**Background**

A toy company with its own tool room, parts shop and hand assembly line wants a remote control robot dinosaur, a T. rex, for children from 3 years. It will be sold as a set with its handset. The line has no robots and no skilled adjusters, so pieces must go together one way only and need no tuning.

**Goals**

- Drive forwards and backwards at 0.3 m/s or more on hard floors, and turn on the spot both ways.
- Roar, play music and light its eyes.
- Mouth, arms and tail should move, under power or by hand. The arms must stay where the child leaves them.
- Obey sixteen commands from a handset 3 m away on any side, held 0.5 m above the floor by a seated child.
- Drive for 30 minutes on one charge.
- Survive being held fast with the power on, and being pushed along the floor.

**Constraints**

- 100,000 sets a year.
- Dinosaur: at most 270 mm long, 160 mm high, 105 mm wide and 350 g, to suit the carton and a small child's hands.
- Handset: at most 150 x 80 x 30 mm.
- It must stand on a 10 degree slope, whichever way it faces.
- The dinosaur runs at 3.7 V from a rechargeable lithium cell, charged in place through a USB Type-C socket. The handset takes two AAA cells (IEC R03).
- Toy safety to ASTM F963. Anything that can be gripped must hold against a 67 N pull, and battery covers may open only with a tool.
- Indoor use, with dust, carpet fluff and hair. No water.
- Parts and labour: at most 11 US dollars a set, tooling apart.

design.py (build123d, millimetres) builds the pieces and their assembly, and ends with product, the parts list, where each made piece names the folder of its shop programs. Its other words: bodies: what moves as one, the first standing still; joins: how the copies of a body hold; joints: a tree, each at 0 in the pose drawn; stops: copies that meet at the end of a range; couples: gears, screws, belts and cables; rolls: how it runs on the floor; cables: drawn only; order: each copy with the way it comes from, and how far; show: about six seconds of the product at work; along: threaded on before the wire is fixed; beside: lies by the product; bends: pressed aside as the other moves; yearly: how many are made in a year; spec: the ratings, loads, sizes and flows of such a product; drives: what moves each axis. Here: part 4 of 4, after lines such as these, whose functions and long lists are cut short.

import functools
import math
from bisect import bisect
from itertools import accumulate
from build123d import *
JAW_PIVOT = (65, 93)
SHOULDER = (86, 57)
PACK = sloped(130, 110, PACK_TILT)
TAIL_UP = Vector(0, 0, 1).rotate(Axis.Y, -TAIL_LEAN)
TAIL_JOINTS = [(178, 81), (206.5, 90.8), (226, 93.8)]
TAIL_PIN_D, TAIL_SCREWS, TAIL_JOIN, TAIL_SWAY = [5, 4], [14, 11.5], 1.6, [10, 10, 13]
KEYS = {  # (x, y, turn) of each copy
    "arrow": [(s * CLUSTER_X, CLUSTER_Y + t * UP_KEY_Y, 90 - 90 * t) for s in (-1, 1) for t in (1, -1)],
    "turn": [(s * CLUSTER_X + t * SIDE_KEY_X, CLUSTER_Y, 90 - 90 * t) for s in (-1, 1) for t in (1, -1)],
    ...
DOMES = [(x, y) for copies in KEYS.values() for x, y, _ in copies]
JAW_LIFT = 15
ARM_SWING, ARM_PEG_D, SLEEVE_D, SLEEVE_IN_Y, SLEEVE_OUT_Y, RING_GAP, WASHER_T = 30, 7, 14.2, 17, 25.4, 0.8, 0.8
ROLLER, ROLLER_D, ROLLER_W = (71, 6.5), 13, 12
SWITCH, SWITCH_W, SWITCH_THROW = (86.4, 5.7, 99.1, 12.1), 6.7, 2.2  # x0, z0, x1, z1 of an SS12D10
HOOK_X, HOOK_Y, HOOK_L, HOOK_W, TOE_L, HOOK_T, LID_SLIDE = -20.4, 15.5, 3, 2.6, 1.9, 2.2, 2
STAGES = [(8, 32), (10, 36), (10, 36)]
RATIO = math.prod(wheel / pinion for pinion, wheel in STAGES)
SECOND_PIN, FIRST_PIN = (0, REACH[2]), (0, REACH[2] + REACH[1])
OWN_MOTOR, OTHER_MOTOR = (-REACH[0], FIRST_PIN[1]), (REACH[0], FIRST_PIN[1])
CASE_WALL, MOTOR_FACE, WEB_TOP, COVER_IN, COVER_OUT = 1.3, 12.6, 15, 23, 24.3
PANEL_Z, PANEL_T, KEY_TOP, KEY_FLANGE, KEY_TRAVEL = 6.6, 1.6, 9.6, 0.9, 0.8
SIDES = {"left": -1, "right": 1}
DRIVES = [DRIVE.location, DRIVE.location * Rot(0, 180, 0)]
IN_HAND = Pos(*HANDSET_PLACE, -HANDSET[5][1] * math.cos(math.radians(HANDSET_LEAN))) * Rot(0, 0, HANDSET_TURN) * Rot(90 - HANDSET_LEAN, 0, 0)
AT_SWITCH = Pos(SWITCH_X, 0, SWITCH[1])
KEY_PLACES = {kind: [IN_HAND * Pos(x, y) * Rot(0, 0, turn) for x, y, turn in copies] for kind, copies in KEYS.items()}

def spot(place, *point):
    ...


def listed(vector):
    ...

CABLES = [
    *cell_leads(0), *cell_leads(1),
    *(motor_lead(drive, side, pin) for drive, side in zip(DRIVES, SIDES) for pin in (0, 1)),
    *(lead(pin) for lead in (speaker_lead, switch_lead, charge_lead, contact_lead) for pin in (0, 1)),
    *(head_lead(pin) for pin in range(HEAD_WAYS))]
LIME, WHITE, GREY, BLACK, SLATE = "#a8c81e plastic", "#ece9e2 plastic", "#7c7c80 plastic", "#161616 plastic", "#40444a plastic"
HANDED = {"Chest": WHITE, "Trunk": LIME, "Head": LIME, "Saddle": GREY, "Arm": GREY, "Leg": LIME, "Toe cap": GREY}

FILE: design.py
MADE = {
    "ABS": {**{f"{name} {side}": finish for name, finish in HANDED.items() for side in SIDES},
            "Head cap": GREY, "Upper teeth": BLACK, "Jaw": WHITE, "Jaw peg": WHITE, "Backpack base": WHITE, "Backpack lid": WHITE,
            "Tail root shell": LIME, "Tail root armour": GREY, "Tail end shell": LIME, "Tail end armour": GREY, "Tail tip": GREY, "Tail keel": WHITE,
            "Gear case": WHITE, "Gear cover": WHITE, "Wheel hub": BLACK, "Handset front": WHITE, "Handset back": WHITE, "Battery door": WHITE, "Screw keeper": WHITE, "Key panel": SLATE,
            **{f"{kind.capitalize()} key": WHITE for kind in KEYS}},
    "PC": {"Crest": BLACK, "Eye left": "#14260f plastic", "Eye right": "#14260f plastic"},
    "acetal (POM)": dict.fromkeys(["Motor pinion", "First gear", "Second gear", "Output gear", "Clutch dog", "Roller"], "white plastic"),
    "TPE": {"Tyre": "black rubber"},
    "silicone": {"Contact mat": "light grey rubber"},
    "cold-heading steel C10C": {"Axle": "steel"},
    "stainless steel 304": {"Clutch spring": "stainless steel"},
    "spring steel": {"Cell spring": "nickel"},
    "steel DC01": {"End contact": "nickel", "Link contact": "nickel"},
    "FR4": dict.fromkeys(["Main board", "Head board", "Charge board", "Key board"], "green plastic")}
SCREWED = ["Chest", "Trunk", "Saddle", "Backpack", "Head", "Cap", "Hip", "Tail", "Cover", "Case", "Board", "Handset"]
MOTOR_NAME, SWITCH_NAME = "brushed DC motor, size 130 with knurled shaft, 3.7 V 1.5 W 9000 rpm", "slide switch SS12D10, 2 A"
BOUGHT = {
    **{f"{name} screw": {"bought": "TAPPING 2.3x8"} for name in SCREWED},
    **{f"{name} screw": {"bought": "TAPPING 2.3x14"} for name in ("Neck", "Arm")},
    "Captive screw": {"bought": "ISO7045 M2x5"},
    "Insert": {"bought": "INSERT M2x4"},
    "Gear pin": {"bought": "ISO2338 2x20"},
    "Short gear pin": {"bought": "ISO2338 2x14"},
    "Roller pin": {"bought": "ISO2338 2x20"},
    "Arm washer": {"bought": "large washer ISO 7093 M3, 3.2 x 9 x 0.8", "finish": "zinc steel", "material": "steel", "grams": 0.35},
    "Friction ring": {"bought": "ORING 7x1"},
    "Eye lamp": {"bought": "LED 3"},
    "Emitter": {"bought": "LED 5"},
    "Dry cell": {"bought": "CELL AAA"},
    "Motor can": {"bought": MOTOR_NAME, "finish": "zinc steel", "material": "steel", "grams": 11},
    "Motor rotor": {"bought": MOTOR_NAME, "finish": "steel", "material": "steel", "grams": 6},
    "Switch body": {"bought": SWITCH_NAME, "finish": "steel", "material": "steel", "grams": 1.3},
    "Switch slider": {"bought": SWITCH_NAME, "finish": BLACK, "material": "PA6", "grams": 0.1},
    "Speaker": {"bought": "mylar speaker 27 mm, 16 ohm 0.5 W", "finish": BLACK, "material": "ABS", "grams": 4},
    "Receiver": {"bought": "wide-angle infrared receiver module TSOP75438W, 38 kHz, 2.5 to 5.5 V", "finish": BLACK, "material": "epoxy", "grams": 0.1},
    "Pouch cell": {"bought": "lithium polymer cell 802535, 3.7 V 600 mAh, with protection circuit and PTC thermistor", "finish": "aluminium", "material": "aluminium", "grams": 13},
    "Cell pad": {"bought": "self-adhesive foam pad 25 x 18 x 3", "finish": "black rubber", "material": "foam", "grams": 0.1},
    "Cell plug": {"bought": "keyed wire-to-wire plug and receptacle, 2 ways of 2 mm pitch, 2 A", "finish": BLACK, "material": "PA6", "grams": 1},
    "Socket": {"bought": "JST PH header with its plug, 2 ways, 2 A", "finish": "white plastic", "material": "PA6", "grams": 0.2},
    "Switch socket": {"bought": "JST PH header with its plug, 3 ways, 2 A", "finish": "white plastic", "material": "PA6", "grams": 0.3},
    "Motor socket": {"bought": "JST ZH header with its plug, 2 ways, 1 A", "finish": "white plastic", "material": "PA6", "grams": 0.12},
    "Speaker socket": {"bought": "Molex PicoBlade header with its plug, 2 ways, 1 A", "finish": "white plastic", "material": "PA6", "grams": 0.1},
    "Head socket": {"bought": "JST PH header with its plug, 4 ways, 2 A", "finish": "white plastic", "material": "PA6", "grams": 0.35},
    "Supply socket": {"bought": "JST PH surface-mount header with its plug, 2 ways, 2 A", "finish": "white plastic", "material": "PA6", "grams": 0.35},
    "USB socket": {"bought": "USB Type-C receptacle USB4125, 6 contacts, 5 V 3 A", "finish": "stainless steel", "material": "steel", "grams": 0.6},
    "Carbon pill": {"bought": "conductive carbon pill for keypads, 3 x 0.5, under 100 ohm", "finish": "black rubber", "material": "silicone", "grams": 0.004}}

SIDE_NAMES = list(enumerate(SIDES, 1))
AHEAD, RIGHT, UP = Vector(-1, 0, 0), Vector(0, 1, 0), Vector(0, 0, 1)
FACE, ALONG_HANDSET = (spot(IN_HAND, *p) - IN_HAND.position for p in ((0, 0, 1), (1, 0, 0)))
KEY_COPIES = {f"{kind.capitalize()} key-{k}": place for kind, places in KEY_PLACES.items() for k, place in enumerate(places, 1)}
TRAIN = {"wheel": (0, 0), "second gear": SECOND_PIN, "first gear": FIRST_PIN, "rotor": OWN_MOTOR}
TAIL_LINKS = ["tail root", "tail end", "tail tip"]


def numbered(name, *numbers):
    return [f"{name}-{k}" for k in numbers]


PILLS, MAIN_SOCKETS = numbered("Carbon pill", *range(1, len(DOMES) + 1)), [*numbered("Socket", 1, 2), *numbered("Motor socket", 1, 2), "Switch socket-1", "Speaker socket-1", "Head socket-1"]
BOARD_PARTS = {"Main board-1": MAIN_SOCKETS, "Head board-1": ["Receiver-1", "Head socket-2", "Eye lamp-2", "Eye lamp-1"],
               "Charge board-1": ["USB socket-1", "Socket-3"], "Key board-1": ["Emitter-1", "Supply socket-1"]}
HANDSET_COPIES = [
    *(f"{name}-1" for name in ("Handset back", "Handset front", "Key panel", "Contact mat", "Key board", "Emitter", "Supply socket", "Battery door")), *KEY_COPIES, *PILLS,
    *numbered("Handset screw", 1, 2, 3, 4), *numbered("Dry cell", 1, 2), *(copy for name in ("Insert", "Captive screw", "Screw keeper") for copy in numbered(name, 2, 3))]


def hinge(name, at, axis, on="frame", **more):
    return {"name": name, "type": "hinge", "on": on, "moves": name, "at": listed(at), "axis": listed(axis), **more}


def put(copies, way=None, travel=40, **more):
    return {"put": [copies] if isinstance(copies, str) else copies, **({"from": listed(way), "travel": travel} if way is not None else {}), **more}


def group(name, *steps):
    return {"group": name, "steps": list(steps)}


def side_steps(k, side):
    """What is built aside for one flank: its drive, wheel, chest half and leg."""
    out = RIGHT * SIDES[side]
    return [
        group(f"{side} axle", put(f"Axle-{k}"), put(f"Clutch spring-{k}", out), put(f"Output gear-{k}", out), put(f"Clutch dog-{k}", out)),
        group(f"{side} motor", put([f"Motor can-{k}", f"Motor rotor-{k}"]), put(f"Motor pinion-{k}", out, 15)),
        group(f"{side} drive", put(f"Gear case-{k}"), put(f"@{side} motor", -out), put([f"Gear pin-{k}", f"Short gear pin-{k}"], out), put(f"@{side} axle", out),
              put(f"Second gear-{k}", out), put(f"First gear-{k}", out), put(f"Gear cover-{k}", out), put(numbered("Cover screw", 2 * k - 1, 2 * k), -out)),
        group(f"{side} wheel", put(f"Wheel hub-{k}"), put(f"Tyre-{k}", out, 15)),
        group(f"{side} chest", put(f"Chest {side}-1"), put(f"Arm {side}-1", out, 25), put(f"Friction ring-{k}", -out), put(f"Arm washer-{k}", -out), put(f"Arm screw-{k}", -out),
              *([put("Speaker-1", -out)] if side == "right" else [put(copy, -out) for copy in ("Roller pin-1", "@charge board", "Board screw-3")])),
        group(f"{side} leg", put(f"Leg {side}-1"), put(f"Toe cap {side}-1", out, 15))]


product = {
    "name": "Remote-controlled toy T. rex with its handset",
    "yearly": 100000,
    "pieces": {**{name: {"folder": name.lower().replace(" ", "_"), "material": material, "finish": finish} for material, pieces in MADE.items() for name, finish in pieces.items()}, **BOUGHT},
    "bodies": {
        "frame": ["Chest left-1"],
        # The output gear turns with its wheel; under overload it slides back against the spring and slips on the dog
        **{f"{side} {body}": [f"{name}-{k}" for name in names] for k, side in SIDE_NAMES for body, names in (
            ("wheel", ["Axle", "Output gear", "Clutch dog", "Clutch spring", "Wheel hub", "Tyre"]), ("second gear", ["Second gear"]),
            ("first gear", ["First gear"]), ("rotor", ["Motor rotor", "Motor pinion"]))},
        **{f"{side} arm": [f"Arm {side}-1", f"Arm screw-{k}", f"Arm washer-{k}", f"Friction ring-{k}"] for k, side in SIDE_NAMES},
        "roller": ["Roller-1"],
        "jaw": ["Jaw-1"],
        "tail root": ["Tail root shell-1", "Tail root armour-1", "Tail keel-1", "Tail screw-1"],
        "tail end": ["Tail end shell-1", "Tail end armour-1", "Tail screw-2"],
        "tail tip": ["Tail tip-1"],
        "switch": ["Switch slider-1"],
        **{copy.lower(): [copy] for copy in KEY_COPIES}},
    "joins": [
        *([f"{a}-{k}", f"{b}-{k}", "press"] for k in (1, 2) for a, b in (("Motor pinion", "Motor rotor"), ("Clutch dog", "Axle"), ("Wheel hub", "Axle"), ("Tyre", "Wheel hub"))),
        *([f"{name}-{k}", f"Gear case-{k}", "press"] for k in (1, 2) for name in ("Gear pin", "Short gear pin")), ["Roller pin-1", "Chest left-1", "press"],
        # The inserts are pressed in hot.
        *(join for k, (boss, cover) in enumerate([("Backpack base-1", "Backpack lid-1"), *2 * [("Handset back-1", "Battery door-1")]], 1) for join in (
            [f"Insert-{k}", boss, "press"], [f"Screw keeper-{k}", cover, "glue"])),
        *([pill, "Contact mat-1", "overmould"] for pill in PILLS),
        # Small pieces that a child could pull off are cemented, so head and jaw come off as one unit, by the two neck screws.
        *(join for k, side in SIDE_NAMES for join in (
            [f"Jaw peg-{k}", f"Head {side}-1", "glue"], [f"Eye {side}-1", f"Head {side}-1", "glue"], [f"Toe cap {side}-1", f"Leg {side}-1", "glue"])),
        ["Tail keel-1", "Tail root shell-1", "glue"], ["Speaker-1", "Chest right-1", "glue"], ["Cell pad-1", "Pouch cell-1", "glue"],
        *([copy, board, "solder"] for board, parts in BOARD_PARTS.items() for copy in parts),
        ["Cell spring-1", "Link contact-1", "solder"], ["Cell spring-2", "End contact-2", "solder"]],
    "joints": [
        *(hinge(f"{side} {name}", spot(drive, *place, MOTOR_FACE), -RIGHT) for drive, side in zip(DRIVES, SIDES) for name, place in TRAIN.items()),
        hinge("roller", (ROLLER[0], 0, ROLLER[1]), -RIGHT),
        *(hinge(f"{side} arm", (SHOULDER[0], SIDES[side] * SLEEVE_OUT_Y, SHOULDER[1]), RIGHT, range=[-ARM_SWING, ARM_SWING], holds_by=[f"Friction ring-{k}", f"Chest {side}-1"]) for k, side in SIDE_NAMES),
        hinge("jaw", (JAW_PIVOT[0], 0, JAW_PIVOT[1]), RIGHT, range=[0, JAW_LIFT], holds_by="hand"),
        *(hinge(name, (x, 0, z), TAIL_UP, on, range=[-sway, sway], holds_by="hand") for name, on, (x, z), sway in zip(TAIL_LINKS, ["frame", *TAIL_LINKS], TAIL_JOINTS, TAIL_SWAY)),
        {"name": "switch", "type": "slide", "on": "frame", "moves": "switch", "at": listed(AT_SWITCH.position), "axis": listed(AHEAD), "range": [0, SWITCH_THROW]},
        *({"name": copy.lower(), "type": "slide", "on": "frame", "moves": copy.lower(), "at": listed(spot(place, 0, 0, PANEL_Z)), "axis": listed(-FACE), "range": [0, KEY_TRAVEL]}
          for copy, place in KEY_COPIES.items())],
    "stops": [
        *({"joint": f"{side} arm", "at": at, "between": [f"Arm {side}-1", f"Chest {side}-1"]} for side in SIDES for at in (-ARM_SWING, ARM_SWING)),
        {"joint": "jaw", "at": 0, "between": ["Jaw-1", "Chest left-1"]}, {"joint": "jaw", "at": JAW_LIFT, "between": ["Jaw-1", "Head left-1"]},
        *({"joint": link, "at": s * sway, "between": pair} for side, s in SIDES.items() for link, sway, pair in zip(TAIL_LINKS, TAIL_SWAY, (
            ["Tail root armour-1", f"Saddle {side}-1"], ["Tail end armour-1", "Tail root armour-1"], ["Tail tip-1", "Tail end shell-1"]))),
        *({"joint": "switch", "at": at, "between": ["Switch slider-1", "Switch body-1"]} for at in (0, SWITCH_THROW)),
        *({"joint": copy.lower(), "at": at, "between": [copy, other]} for copy in KEY_COPIES for at, other in ((0, "Key panel-1"), (KEY_TRAVEL, "Contact mat-1")))],
    "bends": [["Contact mat-1", copy] for copy in KEY_COPIES],
    "couples": [
        {"follows": f"{side} {follower}", "drive": f"{side} {driver}", "ratio": -wheel / pinion, "between": [f"{a}-{k}", f"{b}-{k}"]}
        for k, side in SIDE_NAMES for (follower, driver, a, b), (pinion, wheel) in zip((
            ("second gear", "wheel", "Second gear", "Output gear"), ("first gear", "second gear", "First gear", "Second gear"), ("rotor", "first gear", "Motor pinion", "First gear")), reversed(STAGES))],
    # Rated: 0.7 mN m at the motor, through 51.84 : 1 at 70 per cent. The dog clutch starts to ride at 0.028 N m, and clicks over at the peak, well under the stall's 0.056.
    # The controller takes 0.25 s to full speed, 0.38 m/s: at over 0.37 g, or against a wall, the nose lifts until the heel lands and unloads the tyres.
    "drives": [{"joint": f"{side} wheel", "by": [f"Motor can-{k}", f"Motor rotor-{k}"], "rated": 0.025, "peak": 0.035, "speed": round(9000 * 6 / RATIO)} for k, side in SIDE_NAMES],
    "rolls": {"along": listed(AHEAD), "wheels": [["left wheel", "Tyre-1"], ["right wheel", "Tyre-2"], ["roller", "Roller-1"]]},
    "beside": HANDSET_COPIES,
    "cables": CABLES,
    "order": [
        group("board", put("Main board-1"), put(MAIN_SOCKETS, RIGHT, 15)),
        group("charge board", put("Charge board-1"), put(BOARD_PARTS["Charge board-1"], RIGHT, 15)),
        group("head board", put("Head board-1"), put(BOARD_PARTS["Head board-1"][:-1], RIGHT, 15), put("Eye lamp-1", -RIGHT, 15)),
        group("crest", put("Crest-1"), put("@head board", -UP, 25)),
        group("left trunk", put("Trunk left-1"), put("@board", RIGHT), put(numbered("Board screw", 1, 2), RIGHT)),
        *side_steps(1, "left"), *side_steps(2, "right"),
        group("gearbox", put("@left drive"), put("@right drive", RIGHT), put("Case screw-1", -RIGHT), put("Case screw-2", RIGHT)),
        group("head", put("Head left-1"), put("@crest", RIGHT), put("Head right-1", RIGHT), put(numbered("Head screw", 1, 2), RIGHT),
              put("Head cap-1", UP), put("Upper teeth-1", -UP), put("Cap screw-1", -UP), put("Eye left-1", -RIGHT, 15), put("Eye right-1", RIGHT, 15)),
        put("@left chest"), put("@gearbox", RIGHT, 60), put("Roller-1", RIGHT), put(["Switch body-1", "Switch slider-1"], RIGHT),
        put("@right chest", RIGHT, 60), put(numbered("Chest screw", 1, 2, 3), RIGHT), put("@left wheel", -RIGHT, 20), put("@right wheel", RIGHT, 20),
        put("@left trunk", -RIGHT, 60), put("@head", RIGHT, 60), put("Trunk right-1", RIGHT, 60), put([*numbered("Trunk screw", 1, 2), *numbered("Neck screw", 1, 2)], RIGHT),
        put("Saddle left-1", -RIGHT, 60), put("Saddle right-1", RIGHT, 60), put("Saddle screw-1", RIGHT),
        put("@left leg", -RIGHT, 25), put("Hip screw-1", -RIGHT, 25), put("@right leg", RIGHT, 25), put("Hip screw-2", RIGHT, 25),
        put("Jaw-1", AHEAD, 80), put("Jaw peg-1", -RIGHT, 20), put("Jaw peg-2", RIGHT, 20),
        put("Tail root shell-1", -TAIL_UP, 25), put("Tail root armour-1", TAIL_UP, 25), put("Tail screw-1", -TAIL_UP, 25), put("Tail keel-1", -TAIL_UP, 15),
        put("Tail end shell-1", -TAIL_UP, 25), put("Tail tip-1", TAIL_UP, 25), put("Tail end armour-1", TAIL_UP, 25), put("Tail screw-2", -TAIL_UP, 25),
        group("backpack", put("Backpack base-1"), put("Insert-1", PACK.z_dir, 10)),
        *(put(copies, PACK.z_dir) for copies in ("@backpack", numbered("Backpack screw", 1, 2), "Pouch cell-1", "Cell pad-1", "Cell plug-1")),
        put("Backpack lid-1", path=[listed(PACK.x_dir * -LID_SLIDE), listed(PACK.z_dir * 30)]), put("Captive screw-1", PACK.z_dir), put("Screw keeper-1", PACK.z_dir),
        group("mat", put("Contact mat-1"), put(PILLS, -FACE, 10)),
        group("key board", put("Key board-1"), put(BOARD_PARTS["Key board-1"], -FACE, 10)),
        group("link", put("Link contact-1"), put("Cell spring-1", ALONG_HANDSET, 10)),
        group("minus", put("End contact-2"), put("Cell spring-2", -ALONG_HANDSET, 10)),
        group("handset back", put("Handset back-1"), put(numbered("Insert", 2, 3), -FACE, 20), put("@link", -FACE, 20), put("@minus", -FACE, 20), put("End contact-1", -FACE, 20)),
        group("handset", put("Handset front-1"), put("Key panel-1", FACE, 15), put(list(KEY_COPIES), -FACE, 20),
              *(put(copies, -FACE, 25) for copies in ("@mat", "@key board", "@handset back", numbered("Handset screw", 1, 2, 3, 4), numbered("Dry cell", 1, 2), "Battery door-1",
                                                      numbered("Captive screw", 2, 3), numbered("Screw keeper", 2, 3)))),
        put("@handset", UP, 20)],
    # Only the wheels are driven: jaw and arms are moved by hand, and the tail is swung by turns or by hand
    "show": [
        {"move": {"power key-1": KEY_TRAVEL}, "light": True, "seconds": 0.4},
        {"move": {"power key-1": 0, "arrow key-1": KEY_TRAVEL, "roll": 200, "tail root": 8, "tail end": 8, "tail tip": 8}, "seconds": 1.6},
        {"move": {"arrow key-1": 0, "jaw": JAW_LIFT, "left arm": ARM_SWING, "right arm": -ARM_SWING, "tail root": -8, "tail end": -8, "tail tip": -8}, "seconds": 1.2},
        {"move": {"jaw": 0, "left arm": -ARM_SWING, "right arm": ARM_SWING, "tail root": 8, "tail end": 8, "tail tip": 8}, "seconds": 1.2},
        {"move": {"arrow key-2": KEY_TRAVEL, "roll": 0, "left arm": 0, "right arm": 0, "tail root": 0, "tail end": 0, "tail tip": 0}, "seconds": 1.6}],
    "spec": {"grams": 300, "volts": 3.7},
}
